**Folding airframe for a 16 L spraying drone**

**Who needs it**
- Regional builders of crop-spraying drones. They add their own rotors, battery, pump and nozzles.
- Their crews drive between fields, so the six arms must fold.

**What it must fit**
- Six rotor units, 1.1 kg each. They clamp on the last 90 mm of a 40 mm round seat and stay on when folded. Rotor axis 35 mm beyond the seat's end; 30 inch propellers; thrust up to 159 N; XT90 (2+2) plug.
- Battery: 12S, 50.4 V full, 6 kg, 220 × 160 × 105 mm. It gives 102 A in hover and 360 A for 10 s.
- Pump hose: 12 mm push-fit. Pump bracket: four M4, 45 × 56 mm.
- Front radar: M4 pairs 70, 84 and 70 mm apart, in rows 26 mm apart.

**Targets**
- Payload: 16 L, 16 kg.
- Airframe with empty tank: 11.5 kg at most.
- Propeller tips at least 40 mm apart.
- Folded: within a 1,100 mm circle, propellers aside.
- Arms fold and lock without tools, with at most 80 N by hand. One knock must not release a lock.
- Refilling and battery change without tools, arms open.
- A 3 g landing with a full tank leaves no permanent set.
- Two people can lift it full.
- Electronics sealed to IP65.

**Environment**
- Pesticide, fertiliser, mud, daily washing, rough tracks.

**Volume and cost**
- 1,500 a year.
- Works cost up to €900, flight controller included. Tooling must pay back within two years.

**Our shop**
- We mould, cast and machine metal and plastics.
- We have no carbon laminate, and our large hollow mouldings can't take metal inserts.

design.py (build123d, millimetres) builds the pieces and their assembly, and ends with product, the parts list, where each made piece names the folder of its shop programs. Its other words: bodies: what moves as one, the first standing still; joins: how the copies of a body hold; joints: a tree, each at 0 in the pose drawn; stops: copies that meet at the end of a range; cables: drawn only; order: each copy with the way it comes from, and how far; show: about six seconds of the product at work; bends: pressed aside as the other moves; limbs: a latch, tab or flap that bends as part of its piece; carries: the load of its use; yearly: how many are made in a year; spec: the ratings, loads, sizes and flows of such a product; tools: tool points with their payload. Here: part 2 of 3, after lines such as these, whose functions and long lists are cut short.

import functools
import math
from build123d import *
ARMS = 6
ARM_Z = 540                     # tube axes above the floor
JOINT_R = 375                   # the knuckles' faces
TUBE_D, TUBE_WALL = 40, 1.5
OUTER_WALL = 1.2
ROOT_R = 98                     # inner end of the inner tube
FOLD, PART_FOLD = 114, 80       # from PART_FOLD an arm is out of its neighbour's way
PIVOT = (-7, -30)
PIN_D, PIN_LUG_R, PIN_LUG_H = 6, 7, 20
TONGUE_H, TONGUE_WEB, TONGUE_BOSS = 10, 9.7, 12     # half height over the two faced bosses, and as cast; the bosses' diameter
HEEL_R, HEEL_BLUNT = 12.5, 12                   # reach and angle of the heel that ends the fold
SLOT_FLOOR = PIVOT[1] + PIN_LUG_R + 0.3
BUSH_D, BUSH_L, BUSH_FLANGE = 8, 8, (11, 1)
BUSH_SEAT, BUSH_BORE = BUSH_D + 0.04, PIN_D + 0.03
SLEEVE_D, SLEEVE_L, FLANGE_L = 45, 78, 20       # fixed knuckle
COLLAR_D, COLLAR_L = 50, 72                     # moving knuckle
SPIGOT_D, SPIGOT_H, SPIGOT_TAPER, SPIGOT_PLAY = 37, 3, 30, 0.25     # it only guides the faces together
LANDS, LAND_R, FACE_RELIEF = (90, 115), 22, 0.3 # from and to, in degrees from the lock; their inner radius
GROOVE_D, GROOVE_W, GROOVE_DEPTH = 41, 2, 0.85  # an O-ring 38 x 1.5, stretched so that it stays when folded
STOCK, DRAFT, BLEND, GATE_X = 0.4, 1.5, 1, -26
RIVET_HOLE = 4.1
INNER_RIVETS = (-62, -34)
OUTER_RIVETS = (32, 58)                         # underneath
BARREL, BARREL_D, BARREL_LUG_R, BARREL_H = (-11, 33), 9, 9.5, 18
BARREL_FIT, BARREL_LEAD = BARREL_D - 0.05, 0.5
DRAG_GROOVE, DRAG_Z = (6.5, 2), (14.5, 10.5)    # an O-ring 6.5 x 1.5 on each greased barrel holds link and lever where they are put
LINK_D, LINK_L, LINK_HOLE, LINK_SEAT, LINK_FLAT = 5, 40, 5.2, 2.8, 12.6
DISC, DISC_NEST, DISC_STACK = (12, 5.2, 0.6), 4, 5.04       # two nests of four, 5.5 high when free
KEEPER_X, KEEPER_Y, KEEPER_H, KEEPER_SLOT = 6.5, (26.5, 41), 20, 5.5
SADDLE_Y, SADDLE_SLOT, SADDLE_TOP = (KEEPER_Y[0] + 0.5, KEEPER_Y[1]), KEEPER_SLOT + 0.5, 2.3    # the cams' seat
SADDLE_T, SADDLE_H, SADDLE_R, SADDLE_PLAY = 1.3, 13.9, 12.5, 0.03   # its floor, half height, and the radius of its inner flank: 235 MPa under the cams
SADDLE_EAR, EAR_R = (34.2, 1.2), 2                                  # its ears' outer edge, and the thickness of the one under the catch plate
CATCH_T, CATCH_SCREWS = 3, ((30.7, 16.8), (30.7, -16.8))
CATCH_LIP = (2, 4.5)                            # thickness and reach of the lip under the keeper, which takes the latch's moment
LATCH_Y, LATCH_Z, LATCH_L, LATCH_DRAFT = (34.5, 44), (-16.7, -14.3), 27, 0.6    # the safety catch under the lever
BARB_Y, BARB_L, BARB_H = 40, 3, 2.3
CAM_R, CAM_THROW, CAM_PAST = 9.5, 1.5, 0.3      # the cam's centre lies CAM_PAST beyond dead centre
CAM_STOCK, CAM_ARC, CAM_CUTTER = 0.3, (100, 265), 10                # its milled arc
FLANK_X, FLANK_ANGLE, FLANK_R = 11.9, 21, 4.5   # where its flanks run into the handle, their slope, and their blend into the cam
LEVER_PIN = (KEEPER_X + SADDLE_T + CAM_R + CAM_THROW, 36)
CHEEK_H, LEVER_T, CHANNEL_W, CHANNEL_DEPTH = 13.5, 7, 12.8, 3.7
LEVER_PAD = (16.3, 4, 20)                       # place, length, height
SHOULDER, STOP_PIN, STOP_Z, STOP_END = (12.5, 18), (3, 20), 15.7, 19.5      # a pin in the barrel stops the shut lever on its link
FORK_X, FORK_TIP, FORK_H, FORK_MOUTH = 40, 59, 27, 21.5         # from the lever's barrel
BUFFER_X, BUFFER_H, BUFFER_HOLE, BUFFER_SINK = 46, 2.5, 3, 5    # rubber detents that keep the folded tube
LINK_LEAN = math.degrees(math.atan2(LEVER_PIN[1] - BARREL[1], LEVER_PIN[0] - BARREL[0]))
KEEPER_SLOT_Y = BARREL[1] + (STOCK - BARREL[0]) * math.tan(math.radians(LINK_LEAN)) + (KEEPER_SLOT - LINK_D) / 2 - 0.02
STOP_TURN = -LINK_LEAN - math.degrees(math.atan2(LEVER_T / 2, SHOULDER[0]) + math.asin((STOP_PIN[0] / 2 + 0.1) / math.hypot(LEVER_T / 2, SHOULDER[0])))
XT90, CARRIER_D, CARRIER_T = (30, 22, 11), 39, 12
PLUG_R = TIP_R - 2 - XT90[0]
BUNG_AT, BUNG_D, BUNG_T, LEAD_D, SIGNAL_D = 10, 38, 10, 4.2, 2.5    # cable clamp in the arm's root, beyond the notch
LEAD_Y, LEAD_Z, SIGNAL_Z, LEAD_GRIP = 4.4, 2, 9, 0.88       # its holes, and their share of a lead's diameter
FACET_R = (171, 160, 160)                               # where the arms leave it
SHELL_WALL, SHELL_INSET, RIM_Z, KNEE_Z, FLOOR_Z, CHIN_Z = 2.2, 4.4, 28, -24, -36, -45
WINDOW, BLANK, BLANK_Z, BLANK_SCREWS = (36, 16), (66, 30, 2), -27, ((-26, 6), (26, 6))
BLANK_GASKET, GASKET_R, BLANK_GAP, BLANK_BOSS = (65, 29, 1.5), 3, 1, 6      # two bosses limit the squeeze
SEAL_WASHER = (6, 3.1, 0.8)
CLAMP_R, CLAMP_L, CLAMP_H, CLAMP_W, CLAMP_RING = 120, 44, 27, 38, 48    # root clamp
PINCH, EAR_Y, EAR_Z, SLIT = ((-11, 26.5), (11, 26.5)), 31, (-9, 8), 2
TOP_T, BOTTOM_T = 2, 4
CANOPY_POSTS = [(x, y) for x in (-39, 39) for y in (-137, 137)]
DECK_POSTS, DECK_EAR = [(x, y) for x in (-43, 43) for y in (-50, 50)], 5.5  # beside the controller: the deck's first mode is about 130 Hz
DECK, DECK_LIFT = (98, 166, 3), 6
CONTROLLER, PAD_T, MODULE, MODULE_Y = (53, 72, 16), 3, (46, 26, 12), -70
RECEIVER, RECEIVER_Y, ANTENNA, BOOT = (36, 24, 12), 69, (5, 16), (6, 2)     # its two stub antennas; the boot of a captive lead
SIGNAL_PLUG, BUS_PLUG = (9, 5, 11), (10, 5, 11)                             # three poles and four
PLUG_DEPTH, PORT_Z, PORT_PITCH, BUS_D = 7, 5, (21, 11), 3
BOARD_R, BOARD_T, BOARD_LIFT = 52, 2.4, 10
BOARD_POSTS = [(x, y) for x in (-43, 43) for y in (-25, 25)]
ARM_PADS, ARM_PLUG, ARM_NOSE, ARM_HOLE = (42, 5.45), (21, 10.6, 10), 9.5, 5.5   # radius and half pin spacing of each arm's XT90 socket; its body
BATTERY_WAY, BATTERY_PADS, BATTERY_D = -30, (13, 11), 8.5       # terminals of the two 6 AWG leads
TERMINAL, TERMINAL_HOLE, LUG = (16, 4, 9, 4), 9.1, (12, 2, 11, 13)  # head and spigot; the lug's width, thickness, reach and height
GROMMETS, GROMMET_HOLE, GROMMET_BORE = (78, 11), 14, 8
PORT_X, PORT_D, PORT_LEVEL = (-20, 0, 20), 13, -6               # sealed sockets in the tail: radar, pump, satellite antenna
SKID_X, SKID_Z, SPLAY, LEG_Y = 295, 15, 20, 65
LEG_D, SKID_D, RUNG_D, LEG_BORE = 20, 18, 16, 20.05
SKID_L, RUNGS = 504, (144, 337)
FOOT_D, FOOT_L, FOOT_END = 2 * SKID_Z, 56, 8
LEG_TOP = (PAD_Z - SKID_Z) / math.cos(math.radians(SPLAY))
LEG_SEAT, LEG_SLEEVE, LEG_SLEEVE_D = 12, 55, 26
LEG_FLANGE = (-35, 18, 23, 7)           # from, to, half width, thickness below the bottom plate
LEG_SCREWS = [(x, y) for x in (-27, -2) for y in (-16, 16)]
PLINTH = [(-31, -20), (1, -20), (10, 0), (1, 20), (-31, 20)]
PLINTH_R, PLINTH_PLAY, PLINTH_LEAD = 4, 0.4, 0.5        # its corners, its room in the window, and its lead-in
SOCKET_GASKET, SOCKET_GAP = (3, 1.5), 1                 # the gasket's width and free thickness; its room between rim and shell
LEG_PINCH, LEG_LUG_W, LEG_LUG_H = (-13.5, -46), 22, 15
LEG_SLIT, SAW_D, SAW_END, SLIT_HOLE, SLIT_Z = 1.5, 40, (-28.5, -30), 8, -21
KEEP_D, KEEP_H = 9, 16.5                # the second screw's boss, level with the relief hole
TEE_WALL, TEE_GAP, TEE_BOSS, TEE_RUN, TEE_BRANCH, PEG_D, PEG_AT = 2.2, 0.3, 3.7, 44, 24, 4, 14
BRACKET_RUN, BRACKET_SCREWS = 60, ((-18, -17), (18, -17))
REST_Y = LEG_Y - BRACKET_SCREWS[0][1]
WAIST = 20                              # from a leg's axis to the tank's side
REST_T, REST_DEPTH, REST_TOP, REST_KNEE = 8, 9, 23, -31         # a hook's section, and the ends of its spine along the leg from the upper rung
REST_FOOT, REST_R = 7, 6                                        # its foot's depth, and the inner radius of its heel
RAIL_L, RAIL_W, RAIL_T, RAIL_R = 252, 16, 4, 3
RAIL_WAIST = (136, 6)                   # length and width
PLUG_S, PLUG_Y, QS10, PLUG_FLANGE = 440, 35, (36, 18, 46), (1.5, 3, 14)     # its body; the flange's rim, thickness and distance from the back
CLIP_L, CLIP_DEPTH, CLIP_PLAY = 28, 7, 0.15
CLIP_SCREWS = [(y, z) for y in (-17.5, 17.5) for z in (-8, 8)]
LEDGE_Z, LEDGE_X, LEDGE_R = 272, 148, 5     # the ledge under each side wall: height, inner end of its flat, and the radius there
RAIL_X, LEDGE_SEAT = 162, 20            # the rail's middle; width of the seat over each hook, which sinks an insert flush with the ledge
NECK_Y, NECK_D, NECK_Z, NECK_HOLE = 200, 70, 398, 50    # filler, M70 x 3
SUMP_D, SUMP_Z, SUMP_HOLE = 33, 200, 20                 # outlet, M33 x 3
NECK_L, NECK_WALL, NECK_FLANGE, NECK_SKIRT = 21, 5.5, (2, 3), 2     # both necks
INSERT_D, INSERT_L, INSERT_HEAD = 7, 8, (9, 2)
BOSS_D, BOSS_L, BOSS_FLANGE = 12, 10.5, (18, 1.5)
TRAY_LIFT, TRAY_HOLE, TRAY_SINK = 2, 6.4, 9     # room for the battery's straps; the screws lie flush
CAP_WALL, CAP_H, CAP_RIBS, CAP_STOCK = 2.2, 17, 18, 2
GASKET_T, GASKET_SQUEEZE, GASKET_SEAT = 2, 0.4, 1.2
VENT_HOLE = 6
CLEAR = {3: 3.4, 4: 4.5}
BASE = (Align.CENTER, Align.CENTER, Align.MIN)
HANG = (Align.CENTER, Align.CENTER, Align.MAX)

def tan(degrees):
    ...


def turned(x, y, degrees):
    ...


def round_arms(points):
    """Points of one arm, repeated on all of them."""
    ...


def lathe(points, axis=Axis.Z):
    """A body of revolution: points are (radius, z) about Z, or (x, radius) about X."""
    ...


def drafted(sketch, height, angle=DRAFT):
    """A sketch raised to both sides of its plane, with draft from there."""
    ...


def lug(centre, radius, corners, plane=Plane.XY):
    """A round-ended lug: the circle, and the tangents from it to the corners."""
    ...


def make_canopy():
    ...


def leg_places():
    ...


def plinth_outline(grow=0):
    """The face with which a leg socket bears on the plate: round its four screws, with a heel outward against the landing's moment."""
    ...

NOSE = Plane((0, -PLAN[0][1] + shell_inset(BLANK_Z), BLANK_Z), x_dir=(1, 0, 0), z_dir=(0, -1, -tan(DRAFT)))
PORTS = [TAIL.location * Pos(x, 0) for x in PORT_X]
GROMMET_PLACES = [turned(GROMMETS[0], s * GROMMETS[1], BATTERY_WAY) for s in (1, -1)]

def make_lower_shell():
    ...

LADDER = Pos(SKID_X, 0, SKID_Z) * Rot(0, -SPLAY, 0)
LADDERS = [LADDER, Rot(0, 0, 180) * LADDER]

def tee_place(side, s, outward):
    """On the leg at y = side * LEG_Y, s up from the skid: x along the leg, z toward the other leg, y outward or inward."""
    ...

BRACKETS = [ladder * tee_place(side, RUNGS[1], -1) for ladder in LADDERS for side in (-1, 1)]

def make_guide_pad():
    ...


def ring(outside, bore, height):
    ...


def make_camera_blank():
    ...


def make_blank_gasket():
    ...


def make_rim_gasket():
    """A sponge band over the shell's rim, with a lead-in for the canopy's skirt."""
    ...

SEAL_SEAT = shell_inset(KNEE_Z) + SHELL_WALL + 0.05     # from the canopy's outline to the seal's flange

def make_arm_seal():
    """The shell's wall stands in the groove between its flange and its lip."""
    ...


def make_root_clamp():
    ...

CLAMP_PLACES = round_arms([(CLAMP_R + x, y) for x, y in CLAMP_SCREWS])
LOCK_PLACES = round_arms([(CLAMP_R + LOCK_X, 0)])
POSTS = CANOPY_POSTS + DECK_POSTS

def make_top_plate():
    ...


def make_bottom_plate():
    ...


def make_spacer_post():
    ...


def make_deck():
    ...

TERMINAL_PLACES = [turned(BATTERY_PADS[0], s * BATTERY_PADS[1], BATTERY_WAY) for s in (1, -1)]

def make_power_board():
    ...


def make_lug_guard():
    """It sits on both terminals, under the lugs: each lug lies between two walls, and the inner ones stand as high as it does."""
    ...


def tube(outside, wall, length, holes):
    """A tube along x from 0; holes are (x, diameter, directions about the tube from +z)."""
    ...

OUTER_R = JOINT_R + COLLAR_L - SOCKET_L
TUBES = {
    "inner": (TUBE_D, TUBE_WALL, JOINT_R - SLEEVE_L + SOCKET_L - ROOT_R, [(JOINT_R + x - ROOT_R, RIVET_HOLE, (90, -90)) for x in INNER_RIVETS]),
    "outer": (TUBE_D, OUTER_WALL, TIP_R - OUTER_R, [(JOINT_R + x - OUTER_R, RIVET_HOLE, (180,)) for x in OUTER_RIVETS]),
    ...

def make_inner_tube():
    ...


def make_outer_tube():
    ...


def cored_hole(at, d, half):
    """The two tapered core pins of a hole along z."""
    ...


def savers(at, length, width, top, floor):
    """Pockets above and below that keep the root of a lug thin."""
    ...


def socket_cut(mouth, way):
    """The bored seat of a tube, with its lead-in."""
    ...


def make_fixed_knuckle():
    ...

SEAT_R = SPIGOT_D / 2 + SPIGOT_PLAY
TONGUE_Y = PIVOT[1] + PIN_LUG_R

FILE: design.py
@functools.cache
def moving_casting():
    r, seat = COLLAR_D / 2, SEAT_R - STOCK
    bearing = 180 + FOLD - math.degrees(math.asin((SLOT_FLOOR - PIVOT[1]) / HEEL_R))
    heel = [Vector(PIVOT) + Vector(turned(HEEL_R, 0, bearing + a)) for a in (0, HEEL_BLUNT)]
    with BuildSketch() as tongue:
        add(lug(PIVOT, PIN_LUG_R, [(p.X, p.Y) for p in heel]))
        add(lug(PIVOT, PIN_LUG_R, [(16, TONGUE_Y)]))
        Polygon((-0.3, TONGUE_Y - 2), (16, TONGUE_Y), (24, -19), (-0.3, -19), align=None)
    with BuildSketch() as keeper:
        Polygon((STOCK, 12), (KEEPER_X + 0.9, 12), (KEEPER_X + 0.9, KEEPER_Y[1]), (STOCK, KEEPER_Y[1]), align=None)
        fillet(keeper.vertices().group_by(Axis.Y)[-1], 1.2)
    with BuildSketch() as boss:
        with Locations(PIVOT):
            Circle(TONGUE_BOSS / 2 + 0.5)
    with BuildPart() as body:
        add(lathe([(-STOCK, 0), (-STOCK, r), (COLLAR_L - 3, r), (COLLAR_L, r - 1.6), (COLLAR_L, 0)], Axis.X))
        add([drafted(tongue.sketch, TONGUE_WEB), drafted(keeper.sketch, KEEPER_H)])
        fillet([edge for edge in body.edges(Select.NEW) if edge.bounding_box().min.X > KEEPER_X], BLEND)
        add(lathe([(-STOCK, 0), (-STOCK, seat + STOCK * tan(SPIGOT_TAPER)), (3.5, seat - 3.5 * tan(SPIGOT_TAPER)), (6, 18.9), (COLLAR_L, 19.8), (COLLAR_L, 0)], Axis.X), mode=Mode.SUBTRACT)
        add(drafted(boss.sketch, TONGUE_H + STOCK, 3))
        add([cored_hole(PIVOT, BUSH_D - 0.6, TONGUE_H + STOCK), savers((2.5, -26.8), 5, 2.8, TONGUE_H, 2)], mode=Mode.SUBTRACT)
    return body.part


def make_moving_knuckle():
    with BuildPart() as knuckle:
        add(moving_casting())
        add(socket_cut(COLLAR_L, -1), mode=Mode.SUBTRACT)
        with Locations((0, TONGUE_Y, 0)):
            Box(2, 60, 60, align=(Align.MAX, Align.MIN, Align.CENTER), mode=Mode.SUBTRACT)
        with BuildSketch(Plane.YZ):
            with Locations((TONGUE_Y, 0)):
                Rectangle(60, 60, align=(Align.MIN, Align.CENTER))
            for s in (1, -1):
                Polygon((0, 0), *[turned(30, 0, s * angle) for angle in LANDS[::s]], align=None, mode=Mode.SUBTRACT)
            Circle(LAND_R)
        extrude(amount=FACE_RELIEF, mode=Mode.SUBTRACT)
        with Locations([Pos(PIVOT) * Rot(flip, 0, 0) * Pos(0, 0, TONGUE_H) for flip in (0, 180)]):
            Cylinder(TONGUE_BOSS / 2 + 0.4, 1, align=BASE, mode=Mode.SUBTRACT)
        add(lathe([(0, 0), (0, SEAT_R), (5, SEAT_R - 5 * tan(SPIGOT_TAPER)), (5, 0)], Axis.X), mode=Mode.SUBTRACT)
        with Locations((KEEPER_X, KEEPER_Y[0], 0)):
            Box(2, 20, 60, align=(Align.MIN, Align.MIN, Align.CENTER), mode=Mode.SUBTRACT)
        with BuildSketch(Plane.YZ):
            with Locations((KEEPER_SLOT_Y + 10, 0)):
                SlotCenterToCenter(20, KEEPER_SLOT)
            with Locations(*CATCH_SCREWS):
                Circle(1.5)
        extrude(amount=KEEPER_X + 1, mode=Mode.SUBTRACT)
        with Locations(PIVOT):
            Hole(BUSH_D / 2)
        with Locations([(x, 0, 0) for x in OUTER_RIVETS]):
            Cylinder(RIVET_HOLE / 2, COLLAR_D, align=HANG, mode=Mode.SUBTRACT)
    return knuckle.part


def barb_window():
    """What the core's steel takes under the safety catch's barb."""
    with BuildPart() as window:
        with BuildSketch(Plane.XY.offset(LATCH_L - BARB_L)):
            with Locations((BARB_Y - 0.1, LATCH_Z[1] - 0.3)):
                Rectangle(10, BARB_H + 0.4, align=Align.MIN)
        extrude(amount=BARB_L - LATCH_L, taper=-LATCH_DRAFT)
    return window.part


def make_cam_seat():
    """The cams' greased saddle, with x outward and z along the arm. Its outer flank keeps the link in the slot."""
    cam, floor, (near, far), (edge, thin) = LEVER_PIN[1] + CAM_PAST, SADDLE_T - SADDLE_PLAY, SADDLE_Y, SADDLE_EAR
    with BuildPart() as seat:
        with BuildSketch():
            with Locations((near, 0)):
                Rectangle(far - near, 2 * SADDLE_H, align=(Align.MIN, Align.CENTER))
        extrude(amount=SADDLE_TOP)
        with BuildSketch(Plane.XZ):
            with BuildLine():
                inner = CenterArc((cam, floor + SADDLE_R), SADDLE_R, 240, 30)
                outer = CenterArc((cam, floor + CAM_R + 0.1), CAM_R + 0.1, 270, 40)
                Line(outer @ 1, inner @ 0)
            make_face()
        extrude(amount=SADDLE_H, both=True, mode=Mode.SUBTRACT)
        for s, thickness in ((1, SADDLE_TOP), (-1, thin)):
            with BuildSketch() as ear:
                with Locations(((near + edge) / 2, s * (SADDLE_H + KEEPER_H) / 2)):
                    Rectangle(edge - near, KEEPER_H - SADDLE_H)
                fillet(ear.vertices().group_by(Axis.Y)[::s][-1], EAR_R)
            extrude(amount=thickness)
        with BuildSketch():
            with Locations((KEEPER_SLOT_Y + 10, 0)):
                SlotCenterToCenter(20, SADDLE_SLOT)
            with Locations(*CATCH_SCREWS):
                Circle(CLEAR[3] / 2)
        extrude(amount=SADDLE_TOP, mode=Mode.SUBTRACT)
    return seat.part


def make_catch_plate():
    """In the seat's frame: a foot over its lower ear, and a latch that snaps over the shut lever."""
    (near, far), (low, high), (lip, reach), (edge, thin) = LATCH_Y, LATCH_Z, CATCH_LIP, SADDLE_EAR
    with BuildPart() as catch:
        with BuildSketch():
            with Locations((SADDLE_Y[0], -KEEPER_H - lip)):
                Rectangle(far - SADDLE_Y[0], KEEPER_H + lip - SADDLE_H - 0.1, align=Align.MIN)
        extrude(amount=CATCH_T)
        with Locations((edge + 0.2, -KEEPER_H - 0.1, 0)):
            Box(10, 10, thin, align=(Align.MAX, Align.MIN, Align.MIN), mode=Mode.SUBTRACT)
        with BuildSketch():
            with Locations((SADDLE_Y[0], -KEEPER_H - lip)):
                Rectangle(SADDLE_Y[1] - SADDLE_Y[0], lip - 0.1, align=Align.MIN)
        extrude(amount=reach, dir=(0, 0, -1), taper=LATCH_DRAFT)
        with Locations(CATCH_SCREWS[1]):
            Hole(CLEAR[3] / 2)
        with BuildSketch(Plane.XY.offset(CATCH_T)):
            with Locations((near, low)):
                Rectangle(far - near, high - low, align=Align.MIN)
        extrude(amount=LATCH_L - CATCH_T, taper=LATCH_DRAFT)
        with BuildSketch(Plane.XY.offset(LATCH_L)):
            Polygon((BARB_Y, high - 0.3), (far - 0.3, high - 0.3), (BARB_Y + 0.5, high + BARB_H), (BARB_Y, high + BARB_H), align=None)
        extrude(amount=-BARB_L)
        add(barb_window(), mode=Mode.SUBTRACT)
    return catch.part


def lever_pad():
    """The block that joins the lever's halves, and lies on the collar when shut."""
    with BuildPart() as pad:
        with BuildSketch(Plane.XZ):
            with Locations((LEVER_PAD[0], 0)):
                RectangleRounded(*LEVER_PAD[1:], 1.2)
        extrude(amount=LEVER_PIN[1] - COLLAR_D / 2, taper=3)
    return pad.part


def cam_outline():
    """The cam as cast, cut back to two flanks, so that the open lever passes over its seat."""
    back = 2 * FLANK_X
    flank = [(FLANK_X, LEVER_T / 2), (FLANK_X - back, LEVER_T / 2 + back * tan(FLANK_ANGLE))]
    with BuildSketch() as cam:
        with Locations((-CAM_THROW, CAM_PAST)):
            Circle(CAM_R + CAM_STOCK)
        Rectangle(FLANK_X, 2 * CAM_R, align=(Align.MIN, Align.CENTER))
        Polygon(*flank, *[(x, -y) for x, y in flank[::-1]], align=None, mode=Mode.INTERSECT)
        fillet([corner for corner in cam.vertices() if corner.X < 0], FLANK_R)
    return cam.sketch


@functools.cache
def lever_casting():
    """About its barrel: two cam cheeks astride the link screw's head, a channel for the key, and a forked handle."""
    with BuildSketch(Plane.XZ) as face:
        half = [(-13, CHEEK_H), (FORK_X, CHEEK_H), (FORK_X, FORK_H), (FORK_TIP, FORK_H)]
        Polygon(*half[::-1], *[(x, -z) for x, z in half], align=None)
        with Locations((SHOULDER[0], 0)):
            Rectangle(FORK_X - SHOULDER[0], SHOULDER[1], align=Align.MIN)
        with Locations((FORK_X, 0)):
            Circle(FORK_H)
        with Locations((FORK_X + 20, 0)):
            SlotCenterToCenter(40, 2 * FORK_MOUTH, mode=Mode.SUBTRACT)
        Rectangle(2 * FORK_X, CHANNEL_W, mode=Mode.SUBTRACT)
        fillet(face.vertices().group_by(Axis.X)[-1], 2)
    with BuildPart() as lever:
        add(drafted(face.sketch, CAM_R + 1.5))
        with BuildSketch():
            add(cam_outline())
            Rectangle(FORK_TIP + 1, LEVER_T, align=(Align.MIN, Align.CENTER))
        extrude(amount=FORK_H + 1, both=True, mode=Mode.INTERSECT)
        add(lever_pad())
        with BuildSketch(Plane.XZ):
            Rectangle(2 * FORK_X, CHANNEL_W)
        extrude(amount=CHANNEL_DEPTH, taper=DRAFT, mode=Mode.SUBTRACT)
    return lever.part


BUFFER_PLACES = [Rot(flip, 0, 0) * Pos(BUFFER_X, 0, FORK_MOUTH) for flip in (0, 180)]


def make_lever():
    with BuildPart() as lever:
        add(lever_casting())
        with BuildSketch():
            SlotArc(CenterArc((-CAM_THROW, CAM_PAST), CAM_R + CAM_CUTTER / 2, CAM_ARC[0], CAM_ARC[1] - CAM_ARC[0], mode=Mode.PRIVATE), CAM_CUTTER)
        extrude(amount=CHEEK_H + 1, both=True, mode=Mode.SUBTRACT)
        with Locations((0, 0, CHEEK_H)):
            CounterSinkHole(BARREL_D / 2, BARREL_D / 2 + BARREL_LEAD, counter_sink_angle=90)
        with Locations([place * Pos(0, 0, FORK_H - FORK_MOUTH) for place in BUFFER_PLACES]):
            CounterSinkHole(BUFFER_HOLE / 2, BUFFER_SINK / 2, FORK_H - FORK_MOUTH + 1, 90)
    return lever.part


def make_hinge_bush():
    bore, r, (flange, t) = BUSH_BORE / 2, BUSH_SEAT / 2, BUSH_FLANGE
    return lathe([(bore, t), (bore, -BUSH_L), (r - 0.3, -BUSH_L), (r, 0.8 - BUSH_L), (r, 0), (flange / 2, 0), (flange / 2, t)])


def barrel_blank(low, high, groove):
    with BuildPart() as barrel:
        with Locations((0, 0, low)):
            Cylinder(BARREL_FIT / 2, high - low, align=BASE)
        chamfer(barrel.edges().filter_by(GeomType.CIRCLE), BARREL_LEAD)
        with Locations((0, 0, groove - DRAG_GROOVE[1] / 2)):
            add(ring(BARREL_D + 1, *DRAG_GROOVE), mode=Mode.SUBTRACT)
    return barrel.part


BARRELS = {"link": (-BARREL_H, BARREL_H, DRAG_Z[0]), "lever": (-CHEEK_H, STOP_END, DRAG_Z[1])}


def make_link_barrel():
    with BuildPart() as barrel:
        add(barrel_blank(*BARRELS["link"]))
        Cylinder(LINK_D / 2, BARREL_D + 1, rotation=(0, 90, 0), mode=Mode.SUBTRACT)
    return barrel.part


def make_lever_barrel():
    with BuildPart() as barrel:
        add(barrel_blank(*BARRELS["lever"]))
        with Locations((LINK_SEAT, 0, 0)):
            Box(BARREL_D, BARREL_D, LINK_FLAT, align=(Align.MIN, Align.CENTER, Align.CENTER), mode=Mode.SUBTRACT)
        Cylinder(LINK_HOLE / 2, BARREL_D + 1, rotation=(0, 90, 0), mode=Mode.SUBTRACT)
        with Locations(Pos(0, 0, STOP_Z) * Rot(0, 0, STOP_TURN)):
            Cylinder(STOP_PIN[0] / 2, BARREL_D + 1, rotation=(0, 90, 0), mode=Mode.SUBTRACT)
    return barrel.part


def keyed(width, depth):
    """A plug's section, keyed by two bevelled corners at +x. On a power plug that end is minus."""
    x, y = width / 2, depth / 2
    return [(-x, -y), (x - 2, -y), (x, 2 - y), (x, y - 2), (x - 2, y), (-x, y)]


CARRIER_HOLE = keyed(XT90[1] - 0.2, XT90[2] - 0.2)


def make_plug_carrier():
    with BuildPart() as carrier:
        with BuildSketch():
            Circle(CARRIER_D / 2)
            Polygon(*CARRIER_HOLE, align=None, mode=Mode.SUBTRACT)
        extrude(amount=CARRIER_T)
    return carrier.part


def make_cable_clamp():
    """A rubber bung that grips an arm's three leads and keeps spray out of the body."""
    r = BUNG_D / 2
    with BuildPart() as bung:
        add(lathe([(0, 0), (r, 0), (r - 0.1, BUNG_T - 1), (r - 1, BUNG_T), (r - 2.6, BUNG_T), (r - 3, 3), (0, 3)]))
        for d, at in ((LEAD_D, (-LEAD_Y, LEAD_Z)), (LEAD_D, (LEAD_Y, LEAD_Z)), (SIGNAL_D, (0, SIGNAL_Z))):
            with Locations(at):
                Cone(d / 2 + 2, d / 2 + 1.2, BUNG_T, align=BASE)
                Hole(LEAD_GRIP * d / 2)
    return bung.part


# ==== Landing gear =============================================================================
def make_leg():
    return tube(*TUBES["leg"])


def make_skid():
    return tube(*TUBES["skid"])


def make_rung():
    return tube(*TUBES["rung"])


LEVEL = Rot(0, SPLAY, 0)        # from a leg's frame to the level one


@functools.cache
def leg_socket_casting():
    x0, x1, half, t = LEG_FLANGE
    under, rim, top, step = SHELL_WALL - t, 1 - SOCKET_GAP, SHELL_WALL + 1, PLINTH[0][0] - 2 * STOCK
    with BuildSketch(Plane.XZ) as side:
        Polygon((x0, under), (x1, under), (x1, rim), (x0, rim), align=None)
    with BuildSketch(Plane.XZ) as raised:
        Polygon((step, rim - 2), (x1, rim - 2), (x1, top), (step, top), align=None)
    with BuildPart() as plinth:
        add(drafted(raised.sketch, half))
        extrude(plinth_outline(2 * STOCK + 0.1), 10, both=True, mode=Mode.INTERSECT)
    with BuildPart() as flange:
        add(drafted(side.sketch, half + 1))
        with BuildSketch():
            edge = [(x0 - 1, half - 4), (x0 + 3, half), (4, half), (x1 + 1, 10)]
            Polygon(*edge[::-1], *[(x, -y) for x, y in edge], align=None)
        extrude(amount=10, both=True, mode=Mode.INTERSECT)
        add(plinth.part)
        fillet(flange.edges(Select.NEW), BLEND)
    with BuildSketch(Plane.XZ) as gusset:
        Polygon((-29, 6), (-11, -13), (-11, 1), align=None)
    pinch = lug(LEG_PINCH, 5, [(-5, LEG_PINCH[1] + s * LEG_LUG_H / 2) for s in (1, -1)], Plane.XZ)
    boss = Plane.XZ.location * Pos(0, SLIT_Z) * Cone(KEEP_D / 2 + 1, KEEP_D / 2, KEEP_H, align=BASE)
    with BuildPart() as core:
        add(lathe([(0, -LEG_SLEEVE), (LEG_D / 2 - 0.25, -LEG_SLEEVE), (LEG_D / 2 - 0.9, -LEG_SEAT - STOCK), (8, -LEG_SEAT - STOCK), (7.6, 0), (0, 0)]))
        split(bisect_by=Plane(LEVEL).offset(-4), keep=Keep.BOTTOM)
        fillet(core.faces().filter_by(Plane(LEVEL)).edges(), BLEND)
    with BuildPart() as socket:
        add(lathe([(0, -LEG_SLEEVE), (LEG_SLEEVE_D / 2 - 0.6, -LEG_SLEEVE), (LEG_SLEEVE_D / 2, 0.6 - LEG_SLEEVE), (LEG_SLEEVE_D / 2, 10), (0, 10)]))
        split(bisect_by=Plane(LEVEL).offset(-2), keep=Keep.BOTTOM)
        add([LEVEL * flange.part, drafted(gusset.sketch, 1.5, 3), drafted(pinch, LEG_LUG_W / 2), boss])
        fillet(socket.edges(Select.NEW), BLEND)
        add([core.part, Plane.XZ.location * cored_hole(LEG_PINCH, 3, LEG_LUG_W / 2)], mode=Mode.SUBTRACT)
    return socket.part


def make_leg_socket():
    r, face = LEG_BORE / 2, Plane(LEVEL).offset(SHELL_WALL)
    with BuildPart() as socket:
        add(leg_socket_casting())
        split(bisect_by=face, keep=Keep.BOTTOM)
        with BuildSketch(face):         # the rebate for shell and gasket
            Rectangle(100, 100)
            add(plinth_outline(), mode=Mode.SUBTRACT)
        extrude(amount=-SHELL_WALL - SOCKET_GAP, mode=Mode.SUBTRACT)
        chamfer(socket.faces().filter_by(face).sort_by(Axis.Z)[-1].edges(), PLINTH_LEAD)
        add(lathe([(0, -LEG_SLEEVE), (r + 0.6, -LEG_SLEEVE), (r, 0.6 - LEG_SLEEVE), (r, -LEG_SEAT), (0, -LEG_SEAT)]), mode=Mode.SUBTRACT)
        with Locations([face.location * Pos(x, y) for x, y in LEG_SCREWS]):
            Cylinder(2, LEG_FLANGE[3] + 1, align=HANG, mode=Mode.SUBTRACT)
        with BuildSketch(Plane.XZ):     # the saw's slit
            with Locations((SAW_END[0], SAW_END[1] - 20)):
                SlotCenterToCenter(40, SAW_D, rotation=90)
        extrude(amount=LEG_SLIT / 2, both=True, mode=Mode.SUBTRACT)
        with Locations(Pos(0, 0, SLIT_Z)):
            Cylinder(SLIT_HOLE / 2, LEG_SLEEVE_D, rotation=(0, -90, 0), align=BASE, mode=Mode.SUBTRACT)
            Cylinder(2, LEG_SLEEVE_D, rotation=(90, 0, 0), align=BASE, mode=Mode.SUBTRACT)
        with Locations(Pos(LEG_PINCH[0], 0, LEG_PINCH[1]) * Rot(90, 0, 0)):
            Cylinder(CLEAR[4] / 2, LEG_LUG_W / 2, align=BASE, mode=Mode.SUBTRACT)
            Cylinder(2, LEG_LUG_W / 2, align=HANG, mode=Mode.SUBTRACT)
    return socket.part


def make_socket_gasket():
    with BuildPart() as gasket:
        with BuildSketch():
            add(plinth_outline(SOCKET_GASKET[0]))
            add(plinth_outline(), mode=Mode.SUBTRACT)
        extrude(amount=SOCKET_GASKET[1])
    return gasket.part


def tee_screws(run_d, branch_d):
    return [(s * (branch_d / 2 + TEE_WALL + 4.5), run_d / 2 + TEE_WALL + 4.5) for s in (-1, 1)]


def tee_room(run_d, branch_d, length):
    """What the two tubes take in a tee, less the pegs that enter their holes."""
    with BuildPart() as room:
        Cylinder(run_d / 2, length + 4, rotation=(0, 90, 0))
        with Locations((0, 0, 0 if branch_d < run_d else run_d / 2 - 3)):
            Cylinder(branch_d / 2, run_d / 2 + TEE_BRANCH + 2, align=BASE)
        for d, z in ((run_d, 0), (branch_d, run_d / 2 + PEG_AT)):
            with Locations(Pos(0, d / 2 - 1.8, z) * Rot(-90, 0, 0)):
                Cone(PEG_D / 2 - 0.1, PEG_D / 2, 2.5, align=BASE, mode=Mode.SUBTRACT)
    return room.part


def tee_half(run_d, branch_d, length, ears=False):
    """Half a tee clamp, on +y: the run along x, the branch along z. Ears take the screws of a hook."""
    run, branch, top = run_d / 2 + TEE_WALL, branch_d / 2 + TEE_WALL, run_d / 2 + TEE_BRANCH
    joint, screws = Plane((0, TEE_GAP, 0), x_dir=(-1, 0, 0), z_dir=(0, 1, 0)), tee_screws(run_d, branch_d)
    with BuildPart() as half:
        Cylinder(run, length + 2, rotation=(0, 90, 0))
        add(lathe([(0, 0), (min(branch, run - 1), 0), (branch, 5), (branch, top + 1), (0, top + 1)]))
        with BuildSketch(joint):
            with Locations((0, top / 2 - 10)):
                Rectangle(length, top + 20)
        extrude(amount=20, taper=DRAFT, mode=Mode.INTERSECT)
        with BuildSketch(joint) as web:
            x, z = screws[1]
            Polygon((x + 4, run - 5), (x + 4, z + 2.5), (branch - 4, top - 2), (4 - branch, top - 2), (-x - 4, z + 2.5), (-x - 4, run - 5), align=None)
            fillet(web.vertices().group_by(Axis.Y)[1], 4)
        extrude(amount=TEE_BOSS - TEE_GAP, taper=3)
        fillet([edge for edge in half.edges(Select.NEW) if edge.bounding_box().max.Y > 1], 0.8)
        for x, z in BRACKET_SCREWS if ears else ():
            extrude(lug((x, z), 5.5, [(x - 7, 5 - run), (x + 7, 5 - run)], joint), TEE_BOSS - TEE_GAP, taper=3)
            with Locations(Pos(x, 0, z) * Rot(-90, 0, 0)):     # a land, so that the tank's screw comes up tight
                Cylinder(4.5, TEE_GAP, align=BASE)
        add(tee_room(run_d, branch_d, length), mode=Mode.SUBTRACT)
        for d, places in ((CLEAR[3], screws), (CLEAR[4], BRACKET_SCREWS if ears else ())):
            for x, z in places:
                with Locations(Pos(x, 0, z) * Rot(-90, 0, 0)):
                    Cone(d / 2, d / 2 + 0.2, WAIST, align=BASE, mode=Mode.SUBTRACT)
    return half.part


TEES = {"skid": (SKID_D, LEG_D, TEE_RUN), "rung": (LEG_D, RUNG_D, TEE_RUN), "bracket": (LEG_D, RUNG_D, BRACKET_RUN)}


def make_skid_tee():
    return tee_half(*TEES["skid"])


def make_rung_tee():
    return tee_half(*TEES["rung"])


def make_tank_bracket():
    return tee_half(*TEES["bracket"], ears=True)


RUNG_AT = (LADDER * Pos(0, 0, RUNGS[1])).position
RAIL_Z = LEDGE_Z - RAIL_T
# A hook's holes, each with z out of its mouth: two tapped ones in the spine, and a plain one in the foot
REST_HOLES = [Pos(*turned(-TEE_BOSS, s, SPLAY), REST_T / 2) * Rot(0, 0, SPLAY) * Rot(0, 90, 0) for s, _ in BRACKET_SCREWS]
FOOT_HOLE = Pos(RAIL_X - RUNG_AT.X, RAIL_Z - REST_FOOT - RUNG_AT.Z, REST_T / 2) * Rot(90, 0, 0)

def rest_outline():
    """A hook, about the leg's axis at the upper rung, x outward and y up: a spine along the leg, and a level foot."""
    inner, outer, tip, top = -TEE_BOSS - REST_DEPTH, -TEE_BOSS, RAIL_X - RAIL_W / 2 - RUNG_AT.X, RAIL_Z - RUNG_AT.Z
    knee, back = turned(inner, REST_KNEE, SPLAY), turned(outer, REST_KNEE - REST_DEPTH * tan(SPLAY / 2), SPLAY)
    heel, sole = (knee[0], top), (back[0], top - REST_FOOT)
    with BuildSketch() as rest:
        Polygon(turned(outer, REST_TOP, SPLAY), turned(inner, REST_TOP, SPLAY), knee, heel, (tip, top), (tip, top - REST_FOOT), sole, back, align=None)
        for corner, radius in ((heel, REST_R), (sole, REST_R + REST_DEPTH), (knee, REST_R), (back, REST_R)):
            fillet(rest.vertices().sort_by_distance(corner)[0], radius)
        fillet(rest.vertices().group_by(Axis.X)[0] + rest.vertices().sort_by(Axis.Y)[-2:], 1.5)
    return rest.sketch


def make_tank_rest():
    with BuildPart() as rest:
        extrude(rest_outline(), REST_T)
        with Locations(REST_HOLES):
            Cylinder(2, REST_DEPTH + 1, align=HANG, mode=Mode.SUBTRACT)
        with Locations(FOOT_HOLE):
            Cylinder(CLEAR[4] / 2, REST_FOOT, align=HANG, mode=Mode.SUBTRACT)
    return rest.part


def rail_outline():
    """It bears about its hooks, and is waisted on the inner side between them."""
    with BuildSketch() as rail:
        Rectangle(RAIL_W, RAIL_L)
        with Locations((-RAIL_W / 2, 0)):
            Trapezoid(RAIL_WAIST[0], RAIL_W - RAIL_WAIST[1], 45, rotation=-90, align=(Align.CENTER, Align.MIN), mode=Mode.SUBTRACT)
        fillet(rail.vertices(), RAIL_R)
    return rail.sketch


def make_tank_rail():
    with BuildPart() as rail:
        extrude(rail_outline(), RAIL_T)
        with Locations((0, -REST_Y), (0, REST_Y)):
            Hole(CLEAR[4] / 2)
    return rail.part


def clip_room():
    """What the leg and the plug's flange take in half a clip."""
    rim, thick, _ = PLUG_FLANGE
    with BuildPart() as room:
        Cylinder(LEG_D / 2, CLIP_L + 4)
        with Locations((0, PLUG_Y)):
            Box(thick + 0.2, QS10[1] + 2 * (rim + CLIP_PLAY), QS10[0] + 2 * (rim + CLIP_PLAY))
    return room.part


def make_plug_clip():
    """Half of it, on +x, with z along the leg."""
    joint, (width, depth, _), rim = Plane.YZ.offset(TEE_GAP), QS10, PLUG_FLANGE[0] + CLIP_PLAY + TEE_WALL
    with BuildPart() as clip:
        Cylinder(LEG_D / 2 + TEE_WALL, CLIP_L + 2)
        with BuildSketch(joint):
            Rectangle(2 * LEG_D, CLIP_L)
        extrude(amount=LEG_D, taper=DRAFT, mode=Mode.INTERSECT)
        with BuildSketch(joint) as web:
            with Locations((CLIP_SCREWS[0][0] - 4, 0)):
                Rectangle(PLUG_Y - CLIP_SCREWS[0][0], CLIP_L - 3, align=(Align.MIN, Align.CENTER))
            with Locations((PLUG_Y, 0)):
                Rectangle(depth + 2 * rim, width + 2 * rim)
            fillet(web.vertices(), 3)
        extrude(amount=TEE_BOSS - TEE_GAP, taper=3)
        with BuildSketch(Plane.YZ.offset(TEE_BOSS)):
            with Locations((PLUG_Y, 0)):
                RectangleRounded(depth + 2 * TEE_WALL, width + 2 * TEE_WALL, TEE_WALL)
        extrude(amount=CLIP_DEPTH - TEE_BOSS, taper=DRAFT)
        with BuildSketch(joint):
            with Locations((PLUG_Y, 0)):
                Rectangle(depth + CLIP_PLAY, width + CLIP_PLAY)
            with Locations(CLIP_SCREWS):
                Circle(CLEAR[3] / 2)
        extrude(amount=CLIP_DEPTH, taper=-1, mode=Mode.SUBTRACT)
        add(clip_room(), mode=Mode.SUBTRACT)
    return clip.part


def make_foot():
    r, mouth, bore = FOOT_D / 2, FOOT_END - FOOT_L, SKID_D / 2 - 0.25
    with BuildPart() as foot:
        with BuildSketch(Plane.XZ):
            with BuildLine():
                RadiusArc((0, FOOT_END), (r, FOOT_END - r), r)
                TangentArc((r, FOOT_END - r), (bore + 2, mouth), tangent=(0, -1))
                Polyline((bore + 2, mouth), (bore + 0.6, mouth), (bore, mouth + 1.5), (bore, 0), (0, 0), (0, FOOT_END))
            make_face()
        revolve(axis=Axis.Z)
    return foot.part


# ==== Bought parts =============================================================================
@functools.cache
def screw(standard, d, length):
    """ISO 4762 cap screw, ISO 7380 button screw, or ISO 10642 countersunk screw, whose top lies at z = 0."""
    if standard == 4762:
        r, high, key = {3: (2.75, 3, 2.5), 4: (3.5, 4, 3), 5: (4.25, 5, 4), 6: (5, 6, 5)}[d]
        head, top = [(d / 2, 0), (r, 0), (r, 0.9 * high), (0.9 * r, high)], high
    elif standard == 7380:
        r, high, key = {3: (2.85, 1.65, 2), 4: (3.8, 2.2, 2.5)}[d]
        head, top = [(d / 2, 0), (r, 0), (r, 0.15 * high), (0.8 * r, 0.65 * high), (0.45 * r, high)], high
    else:
        r, high, key = {4: (4.48, 2.48, 2.5)}[d]
        head, top = [(d / 2, -high), (r, 0)], 0
    with BuildPart() as body:
        add(lathe([(0, -length), (0.39 * d, -length), (d / 2, 0.12 * d - length), *head, (0, top)]))
        with BuildSketch(Plane.XY.offset(top)):
            RegularPolygon(key / 2, 6, major_radius=False)
        extrude(amount=-0.55 * high, mode=Mode.SUBTRACT)
    return body.part


def make_lock_nut(d):
    flats, body, high = {3: (5.5, 2.4, 4), 5: (8, 4.7, 6.2)}[d]
    with BuildPart() as nut:
        with BuildSketch():
            RegularPolygon(flats / 2, 6, major_radius=False)
        extrude(amount=body)
        Cylinder(0.46 * flats, high, align=BASE)
        Hole(d / 2)
    return nut.part


def make_hinge_pin():
    r, grip = PIN_D / 2 - 0.012, 2 * PIN_LUG_H
    with BuildPart() as pin:
        add(lathe([(0, -grip - 9.5), (2, -grip - 9.5), (2.5, -grip - 9), (2.5, -grip), (r, -grip), (r, 0), (5, 0), (5, 4), (4.5, 4.5), (0, 4.5)]))
        with BuildSketch(Plane.XY.offset(4.5)):
            RegularPolygon(1.5, 6, major_radius=False)
        extrude(amount=-2.5, mode=Mode.SUBTRACT)
    return pin.part


def make_fork_buffer():
    """Its head stands below z = 0, and its barb lies in the prong's countersink."""
    r, top = BUFFER_HOLE / 2, FORK_H - FORK_MOUTH
    return lathe([(0, -BUFFER_H), (1.5, -BUFFER_H), (3, -0.6), (3, 0), (r, 0), (r, top - 1), (r + 0.6, top - 0.4), (r, top), (0, top)])


def o_ring(bore, cord):
    with BuildPart() as seal:
        Torus((bore + cord) / 2, cord / 2)
    return seal.part


def make_blind_rivet(grip):
    """As set, on a tube's wall."""
    r, bulb = RIVET_HOLE / 2 - 0.02, -grip - 0.18
    return lathe([(0, bulb - 2.4), (r, bulb - 2.4), (2.6, bulb - 1.2), (2.6, bulb), (r, bulb), (r, 0), (4, 0), (3.2, 0.9), (1.1, 1.3), (1.1, 0.5), (0, 0.5)])


def make_disc_springs():
    """As fitted: two nests rim to rim, which bear on their bores."""
    r, bore, nest = DISC[0] / 2, DISC[1] / 2, DISC_NEST * DISC[2]
    cone = DISC_STACK / 2 - nest
    return lathe([(bore, 0), (r, cone), (r, DISC_STACK - cone), (bore, DISC_STACK), (bore, DISC_STACK - nest), (r - 0.5, DISC_STACK / 2), (bore, nest)])


def make_stop_pin():
    return ring(STOP_PIN[0], STOP_PIN[0] - 1.2, STOP_PIN[1])


def make_tank_insert():
    """Threaded from end to end. Its body is knurled and grooved against turning and pulling out"""
    (head, top), r, seat = INSERT_HEAD, INSERT_D / 2, BOSS_FLANGE[1]
    return lathe([(2, -INSERT_L), (r, -INSERT_L), (r, seat), (head / 2, seat), (head / 2, top), (2, top)])


def make_insert_boss():
    (flange, t), r, bore = BOSS_FLANGE, BOSS_D / 2, INSERT_D / 2
    with BuildPart() as boss:
        add(lathe([(0, -BOSS_L), (r - 1, -BOSS_L), (r, 1 - BOSS_L), (r, 0), (flange / 2, 0), (flange / 2, t), (bore, t), (bore, -INSERT_L), (0, -INSERT_L)]))
        with Locations((0, 0, t)), PolarLocations(r + 1, 3):     # dimples for the welder's driver
            Hole(1.25, 0.8)
    return boss.part


def make_grommet():
    """Its sleeve reaches on through the bottom plate."""
    r, bore, t, sleeve = GROMMET_HOLE / 2, GROMMET_BORE / 2, SHELL_WALL, 12
    return lathe([(bore, -1.6), (r + 1.5, -1.6), (r + 2, 0), (r, 0), (r, t), (r + 0.8, t), (r - 0.8, t + 2), (bore + 1.5, sleeve), (bore, sleeve)])


def make_port():
    """A sealed panel socket with its cap on; the panel's outside is z = 0."""
    r = PORT_D / 2
    return lathe([(0, -16), (r - 1.5, -16), (r - 1.5, -9), (r, -9), (r, 0), (9, 0), (9, 2), (r, 2), (r, 3), (8, 3), (8, 10), (7, 11), (0, 11)])


def make_port_nut():
    with BuildPart() as nut:
        with BuildSketch():
            RegularPolygon(8, 6, major_radius=False, rotation=30)
        extrude(amount=4)
        Hole(PORT_D / 2)
    return nut.part


def make_battery_terminal():
    head, high, spigot, low = TERMINAL
    return lathe([(3, -low), (spigot / 2, -low), (spigot / 2, 0), (head / 2, 0), (head / 2, high), (3, high)])


def make_cable_lug():
    width, thick, reach, high = LUG
    with BuildPart() as eye:
        with BuildSketch():
            SlotCenterPoint((reach / 2, 0), (0, 0), width)
            Circle(3.2, mode=Mode.SUBTRACT)
        extrude(amount=thick)
        with Locations((reach, 0)):
            Cylinder(4.2, high, align=BASE)
    return eye.part


def make_arm_socket():
    width, depth, high = ARM_PLUG
    with BuildPart() as socket:
        for inset, top in ((0, high), (2, high + ARM_NOSE)):
            with BuildSketch():
                Polygon(*keyed(width - inset, depth - inset), align=None)
            extrude(amount=top)
    return socket.part


def make_arm_plug():
    width, depth, high = ARM_PLUG
    with BuildPart() as shroud:
        with BuildSketch():
            Polygon(*keyed(width, depth), align=None)
        extrude(amount=2 * high)
        with BuildSketch():
            Polygon(*keyed(width - 2.04, depth - 2.04), align=None)
        extrude(amount=ARM_NOSE, mode=Mode.SUBTRACT)
    return shroud.part


# The controller's sockets: three poles at its side for each arm; four poles at its back for the tail's three sockets and the receiver,
# and at its front for the power module
SIDE_PORTS = [(math.copysign(1, x), round(y) * PORT_PITCH[0]) for x, y in round_arms([(1, 0)])]
ARM_PORTS = [Plane((s * CONTROLLER[0] / 2, y, PORT_Z), x_dir=(0, s, 0), z_dir=(s, 0, 0)).location for s, y in SIDE_PORTS]
TAIL_LEADS, RECEIVER_LEAD, SUPPLY_LEAD = [n * PORT_PITCH[1] for n in (1.5, 0.5, -1.5)], -0.5 * PORT_PITCH[1], 1.5 * PORT_PITCH[1]
BUS_PORTS = [Plane((x, s * CONTROLLER[1] / 2, PORT_Z), x_dir=(-s, 0, 0), z_dir=(0, s, 0)).location for s, places in ((1, [*TAIL_LEADS, RECEIVER_LEAD]), (-1, [SUPPLY_LEAD])) for x in places]


def make_signal_plug(size=SIGNAL_PLUG):
    with BuildPart() as body:
        with BuildSketch(Plane.XY.offset(-PLUG_DEPTH)):
            Polygon(*keyed(*size[:2]), align=None)
        extrude(amount=size[2])
    return body.part


def make_flight_controller():
    with BuildPart() as controller:
        add(case(CONTROLLER, 5))
        for places, size in ((ARM_PORTS, SIGNAL_PLUG), (BUS_PORTS, BUS_PLUG)):
            with Locations(places):
                add(make_signal_plug(size), mode=Mode.SUBTRACT)
    return controller.part


def wired_case(size, side, leads):
    """A case with captive leads in its wall at +y or -y, level with the controller's sockets."""
    with BuildPart() as unit:
        add(case(size, 3))
        with Locations([Pos(x, side * size[1] / 2, PAD_T + PORT_Z) * Rot(-90 * side, 0, 0) for x in leads]):
            Cone(BOOT[0] / 2, BOOT[0] / 2 - 0.5, BOOT[1], align=BASE)
    return unit.part


def make_power_module():
    return wired_case(MODULE, 1, (0, SUPPLY_LEAD))


def make_receiver():
    with BuildPart() as receiver:
        add(wired_case(RECEIVER, -1, [RECEIVER_LEAD]))
        with Locations([(s * (RECEIVER[0] / 2 - ANTENNA[0]), 0, RECEIVER[2]) for s in (-1, 1)]):
            Cylinder(ANTENNA[0] / 2, ANTENNA[1], align=BASE)
    return receiver.part


def make_vent():
    r = VENT_HOLE / 2
    return lathe([(1.2, -2), (r - 0.4, -2), (r + 0.35, 0), (r, 0), (r, CAP_WALL), (7, CAP_WALL), (6.5, CAP_WALL + 3), (1.2, CAP_WALL + 3)])


def make_strainer():
    with BuildPart() as strainer:
        add(lathe([(7.5, 0), (SUMP_D / 2 - CAP_STOCK - 0.1, 0), (SUMP_D / 2 - CAP_STOCK - 0.1, GASKET_T), (9, GASKET_T), (8, 50), (0, 50), (0, 49), (7, 49)]))
        with Locations((0, 0, 26)):     # the windows of its mesh
            Box(30, 9, 40, mode=Mode.SUBTRACT)
            Box(9, 30, 40, mode=Mode.SUBTRACT)
    return strainer.part


def make_board_post():
    with BuildPart() as post:
        with BuildSketch():
            RegularPolygon(2.75, 6, major_radius=False)
        extrude(amount=BOARD_LIFT)
        Hole(1.5)
    return post.part


def case(size, radius):
    with BuildPart() as box:
        with BuildSketch():
            RectangleRounded(*size[:2], radius)
        extrude(amount=size[2])
    return box.part


def plug(width, depth, length):
    """A two-pole plug along z, with its mouth at the top."""
    with BuildPart() as body:
        with BuildSketch():
            Polygon(*keyed(width, depth), align=None)
        extrude(amount=length)
        with Locations((-width / 4, 0, length), (width / 4, 0, length)):
            Hole(width / 9, 10)
    return body.part


def make_battery_plug():
    (width, depth, length), (rim, thick, at) = QS10, PLUG_FLANGE
    with BuildPart() as body:
        add(plug(width, depth, length))
        with Locations((0, 0, at)):
            Box(width + 2 * rim, depth + 2 * rim, thick)
    return body.part


# ==== Where things stand =======================================================================
HUB = Pos(0, 0, ARM_Z)
ARM = [HUB * Rot(0, 0, 360 / ARMS * k) for k in range(ARMS)]
JOINT = [arm * Pos(JOINT_R, 0) for arm in ARM]
FLIP, ALONG_X = Rot(180, 0, 0), Plane.YZ.location
TOP_Z, UNDER_Z = CLAMP_H + TOP_T, -CLAMP_H - BOTTOM_T
BOARD_Z, DECK_Z = BOARD_LIFT - CLAMP_H, TOP_Z + DECK_LIFT
PADS_Z, DECK_TOP = BOARD_Z + BOARD_T, DECK_Z + DECK[2]
ARM_SOCKETS = [arm * Pos(ARM_PADS[0], 0, PADS_Z) * Rot(0, 0, -90) for arm in ARM]
MOTOR_PLUGS = [arm * Pos(PLUG_R, 0) * ALONG_X * Rot(0, 0, 180) for arm in ARM]
TERMINALS = [HUB * Pos(x, y, PADS_Z) * Rot(0, 0, BATTERY_WAY) for x, y in TERMINAL_PLACES]
AVIONICS = HUB * Pos(0, 0, DECK_TOP + PAD_T)
BLANK_HEADS = [HUB * NOSE.location * Pos(x, y, BLANK_GAP + BLANK[2]) for x, y in BLANK_SCREWS]
CANOPY_HEADS = [HUB * Pos(x, y, TOP_Z + 2) for x, y in CANOPY_POSTS]
LINKS = [joint * Pos(*LEVER_PIN) * Rot(0, 0, LINK_LEAN) for joint in JOINT]
LINK_BARRELS = [joint * Pos(*BARREL) * Rot(0, 0, LINK_LEAN) for joint in JOINT]
LEGS = [ladder * Pos(0, side * LEG_Y) for ladder in LADDERS for side in (-1, 1)]
SOCKETS = [leg * Pos(0, 0, LEG_TOP) for leg in LEGS]
SKID_TEES = [leg * Rot(0, 0, turn) for leg in LEGS for turn in (-90, 90)]       # outer half, inner half
RUNG_TEES = [ladder * tee_place(side, RUNGS[0], outward) for ladder in LADDERS for side in (-1, 1) for outward in (1, -1)]
BRACKET_CAPS = [place * Rot(0, 0, 180) for place in BRACKETS]                   # the outer halves
RAILS = [Rot(0, 0, turn) * Pos(RAIL_X, 0, RAIL_Z) for turn in (0, 180)]
RESTS = [ladder * Pos(0, side * REST_Y, RUNGS[1]) for ladder in LADDERS for side in (-1, 1)]
TEE_BOLTS = [place * Pos(x, 0, z) * Rot(-90, 0, 0) for kind, places in (("skid", SKID_TEES[::2]), ("rung", RUNG_TEES[::2]), ("bracket", BRACKET_CAPS))
             for place in places for x, z in tee_screws(*TEES[kind][:2])]
CLIP = LEGS[0] * Pos(0, 0, PLUG_S) * FLIP
BATTERY_PLUG = CLIP * Plane((-PLUG_FLANGE[2], PLUG_Y, 0), x_dir=(0, 0, -1), z_dir=(1, 0, 0)).location
CLIP_BOLTS = [CLIP * Pos(0, y, z) * ALONG_X for y, z in CLIP_SCREWS]
CAP = Pos(0, NECK_Y, NECK_Z + NECK_L + GASKET_T - GASKET_SQUEEZE)
OUTLET = Pos(0, 0, SUMP_Z - NECK_L - GASKET_T + GASKET_SQUEEZE)

if __name__ == "__main__":
    inner_tube, outer_tube, fixed_knuckle, moving_knuckle = make_inner_tube(), make_outer_tube(), make_fixed_knuckle(), make_moving_knuckle()
    lever, lever_barrel, barrel, catch, bush = make_lever(), make_lever_barrel(), make_link_barrel(), make_catch_plate(), make_hinge_bush()
    hinge_pin, buffer, joint_seal, link_ring, nut_5, nut_3 = make_hinge_pin(), make_fork_buffer(), o_ring(GROOVE_D - GROOVE_W, 1.5), o_ring(4.5, 1.5), make_lock_nut(5), make_lock_nut(3)
    washer, wave_washer, spacer = ring(10, 5.3, 1), ring(12, 6.4, 0.5), ring(7, 3.2, DECK_LIFT)
    short_rivet, long_rivet = (make_blind_rivet((d - TUBE_D) / 2 + wall) for d, wall in ((SLEEVE_D, TUBE_WALL), (COLLAR_D, OUTER_WALL)))
    carrier, motor_plug, arm_seal, root_clamp = make_plug_carrier(), plug(*XT90[1:], XT90[0]), make_arm_seal(), make_root_clamp()
    post, board_post, grommet, insert, guide_pad = make_spacer_post(), make_board_post(), make_grommet(), make_tank_insert(), make_guide_pad()
    leg, skid, rung, foot, leg_socket, insert_boss = make_leg(), make_skid(), make_rung(), make_foot(), make_leg_socket(), make_insert_boss()
    socket_gasket = make_socket_gasket()
    cable_clamp, vent, seal_washer, tray_spacer = make_cable_clamp(), make_vent(), ring(*SEAL_WASHER), ring(10, 6.4, TRAY_LIFT)
    discs, stop_pin, drag_ring, port, port_nut = make_disc_springs(), make_stop_pin(), o_ring(DRAG_GROOVE[0], 1.5), make_port(), make_port_nut()
    arm_socket, arm_plug, signal_plug, terminal, cable_lug = make_arm_socket(), make_arm_plug(), make_signal_plug(), make_battery_terminal(), make_cable_lug()
    skid_tee, rung_tee, tank_bracket, tank_rest, plug_clip = make_skid_tee(), make_rung_tee(), make_tank_bracket(), make_tank_rest(), make_plug_clip()
    cam_seat, bus_plug, tank_rail = make_cam_seat(), make_signal_plug(BUS_PLUG), make_tank_rail()
    assembly = Compound(children=[
        HUB * Pos(0, 0, UNDER_Z) * make_bottom_plate(),  # Bottom plate-1
        HUB * Pos(0, 0, CLAMP_H) * make_top_plate(),  # Top plate-1
        HUB * make_lower_shell(),  # Lower shell-1
        HUB * make_canopy(),  # Canopy-1
        HUB * make_rim_gasket(),  # Rim gasket-1
        HUB * NOSE.location * make_blank_gasket(),  # Blank gasket-1
        HUB * NOSE.location * Pos(0, 0, BLANK_GAP) * make_camera_blank(),  # Camera blank-1
        *[place * seal_washer for place in BLANK_HEADS + CANOPY_HEADS],  # Sealing washer
        *[place * Pos(0, 0, SEAL_WASHER[2]) * screw(7380, 3, 12) for place in BLANK_HEADS],  # Blank screw
        *[HUB * NOSE.location * Pos(x, y, -SHELL_WALL) * FLIP * nut_3 for x, y in BLANK_SCREWS],  # Blank nut
        *[HUB * Pos(x, y, FLOOR_Z) * grommet for x, y in GROMMET_PLACES],  # Grommet
        HUB * PORTS[1] * port,  # Pump socket-1
        *[HUB * place * port for place in PORTS[::2]],  # Sensor socket
        *[HUB * place * Pos(0, 0, -SHELL_WALL) * FLIP * port_nut for place in PORTS],  # Socket nut
        *[arm * Pos(CLAMP_R, 0) * root_clamp for arm in ARM],  # Root clamp
        *[HUB * Pos(x, y, UNDER_Z) * FLIP * screw(7380, 4, 12) for x, y in CLAMP_PLACES],  # Bottom screw
        *[HUB * Pos(x, y, TOP_Z) * screw(7380, 4, 10) for x, y in CLAMP_PLACES],  # Top screw
        *[HUB * Pos(x, y, CLAMP_H) * screw(4762, 4, 10) for x, y in LOCK_PLACES],  # Locating screw
        *[arm * Pos(CLAMP_R + x, y, EAR_Z[1]) * screw(4762, 4, 16) for arm in ARM for x, y in PINCH],  # Pinch screw
        *[HUB * Pos(x, y) * post for x, y in POSTS],  # Spacer post
        *[HUB * Pos(x, y, UNDER_Z) * FLIP * screw(7380, 3, 10) for x, y in POSTS],  # Post screw
        *[place * Pos(0, 0, SEAL_WASHER[2]) * screw(4762, 3, 12) for place in CANOPY_HEADS],  # Canopy screw
        *[HUB * Pos(x, y, -CLAMP_H) * board_post for x, y in BOARD_POSTS],  # Board post
        HUB * Pos(0, 0, BOARD_Z) * make_power_board(),  # Power board-1
        *[place * arm_socket for place in ARM_SOCKETS],  # Arm socket
        *[place * Pos(0, 0, ARM_PLUG[2]) * arm_plug for place in ARM_SOCKETS],  # Arm plug
        *[place * terminal for place in TERMINALS],  # Battery terminal
        HUB * Rot(0, 0, BATTERY_WAY) * Pos(BATTERY_PADS[0], 0, PADS_Z) * make_lug_guard(),  # Lug guard-1
        *[place * Pos(0, 0, TERMINAL[1]) * cable_lug for place in TERMINALS],  # Cable lug
        *[place * Pos(0, 0, TERMINAL[1] + LUG[1]) * screw(4762, 6, 10) for place in TERMINALS],  # Terminal screw
        *[HUB * place * screw(7380, 3, 8) for x, y in BOARD_POSTS for place in (Pos(x, y, UNDER_Z) * FLIP, Pos(x, y, PADS_Z))],  # Board screw
        *[HUB * Pos(x, y, TOP_Z) * spacer for x, y in DECK_POSTS],  # Deck spacer
        HUB * Pos(0, 0, DECK_Z) * make_deck(),  # Deck-1
        *[HUB * Pos(x, y, DECK_TOP) * screw(4762, 3, 20) for x, y in DECK_POSTS],  # Deck screw
        HUB * Pos(0, 0, DECK_TOP) * case((CONTROLLER[0] - 6, CONTROLLER[1] - 6, PAD_T), 3),  # Damping pad-1
        AVIONICS * make_flight_controller(),  # Flight controller-1
        *[AVIONICS * place * signal_plug for place in ARM_PORTS],  # Signal plug
        *[AVIONICS * place * bus_plug for place in BUS_PORTS],  # Bus plug
        HUB * Pos(0, MODULE_Y, DECK_TOP) * make_power_module(),  # Power module-1
        HUB * Pos(0, RECEIVER_Y, DECK_TOP) * make_receiver(),  # Receiver-1
        *[arm * Pos(FACET_R[k % 3] - SEAL_SEAT, 0) * arm_seal for k, arm in enumerate(ARM)],  # Arm seal
        *[arm * Pos(ROOT_R, 0) * inner_tube for arm in ARM],  # Inner tube
        *[arm * Pos(ROOT_R + BUNG_AT, 0) * ALONG_X * cable_clamp for arm in ARM],  # Cable clamp
        *[joint * fixed_knuckle for joint in JOINT],  # Fixed knuckle
        *[joint * Rot(way, 0, 0) * Pos(x, 0, SLEEVE_D / 2) * short_rivet for joint in JOINT for way in (90, -90) for x in INNER_RIVETS],  # Inner rivet
        *[joint * Pos(0.75 - GROOVE_DEPTH, 0) * ALONG_X * joint_seal for joint in JOINT],  # Joint O-ring
        *[joint * Pos(*PIVOT, PIN_LUG_H) * hinge_pin for joint in JOINT],  # Hinge pin
        *[joint * Pos(*PIVOT, -PIN_LUG_H - 1) * washer for joint in JOINT],  # Hinge washer
        *[joint * Pos(*PIVOT, -PIN_LUG_H - 1) * FLIP * nut_5 for joint in JOINT],  # Hinge nut
        *[joint * Pos(*PIVOT, TONGUE_H + BUSH_FLANGE[1]) * wave_washer for joint in JOINT],  # Wave washer
        *[joint * moving_knuckle for joint in JOINT],  # Moving knuckle
        *[joint * Pos(*PIVOT) * Rot(flip, 0, 0) * Pos(0, 0, TONGUE_H) * bush for joint in JOINT for flip in (0, 180)],  # Hinge bush
        *[arm * Pos(OUTER_R, 0) * outer_tube for arm in ARM],  # Outer tube
        *[joint * FLIP * Pos(x, 0, COLLAR_D / 2) * long_rivet for joint in JOINT for x in OUTER_RIVETS],  # Outer rivet
        *[joint * Pos(KEEPER_X, 0) * ALONG_X * cam_seat for joint in JOINT],  # Cam seat
        *[joint * Pos(KEEPER_X, 0) * ALONG_X * catch for joint in JOINT],  # Catch plate
        *[joint * Pos(KEEPER_X + x, y, z) * ALONG_X * screw(7380, 3, 8) for joint in JOINT for x, (y, z) in zip((SADDLE_TOP, CATCH_T), CATCH_SCREWS)],  # Catch screw
        *[place * carrier for place in MOTOR_PLUGS],  # Plug carrier
        *[place * motor_plug for place in MOTOR_PLUGS],  # Motor plug
        *[place * barrel for place in LINK_BARRELS],  # Link barrel
        *[place * Pos(0, 0, z) * drag_ring for places in zip(LINK_BARRELS, LINKS) for place, z in zip(places, DRAG_Z)],  # Drag ring
        *[place * Pos(LINK_SEAT, 0) * ALONG_X * discs for place in LINKS],  # Disc springs
        *[place * Pos(LINK_SEAT + DISC_STACK, 0) * ALONG_X * screw(4762, LINK_D, LINK_L) for place in LINKS],  # Link screw
        *[place * Pos(-BARREL_FIT / 2 - 0.75, 0) * ALONG_X * link_ring for place in LINKS],  # Link O-ring
        *[place * lever_barrel for place in LINKS],  # Lever barrel
        *[place * Rot(0, 0, STOP_TURN) * Pos(-BARREL_FIT / 2, 0, STOP_Z) * ALONG_X * stop_pin for place in LINKS],  # Stop pin
        *[joint * Pos(*LEVER_PIN) * lever for joint in JOINT],  # Lever
        *[joint * Pos(*LEVER_PIN) * place * buffer for joint in JOINT for place in BUFFER_PLACES],  # Fork buffer
        *[place * leg_socket for place in SOCKETS],  # Leg socket
        *[place * LEVEL * Pos(0, 0, -SOCKET_GAP) * socket_gasket for place in SOCKETS],  # Socket gasket
        *[HUB * Pos(x, y, -CLAMP_H) * screw(4762, 4, 12) for x, y in leg_places()],  # Socket screw
        *[place * Pos(LEG_PINCH[0], -LEG_LUG_W / 2, LEG_PINCH[1]) * Rot(90, 0, 0) * screw(4762, 4, 20) for place in SOCKETS],  # Leg screw
        *[place * Pos(0, -KEEP_H, SLIT_Z) * Rot(90, 0, 0) * screw(7380, 4, 10) for place in SOCKETS],  # Retaining screw
        *[place * Pos(0, 0, SKID_D / 2) * Rot(0, -90, 0) * leg for place in LEGS],  # Leg
        *[ladder * Plane((0, -SKID_L / 2, 0), (0, 1, 0), (1, 0, 0)).location * skid for ladder in LADDERS],  # Skid
        *[ladder * Plane((0, LEG_D / 2 - LEG_Y, s), (0, 1, 0), (1, 0, 0)).location * rung for ladder in LADDERS for s in RUNGS],  # Rung
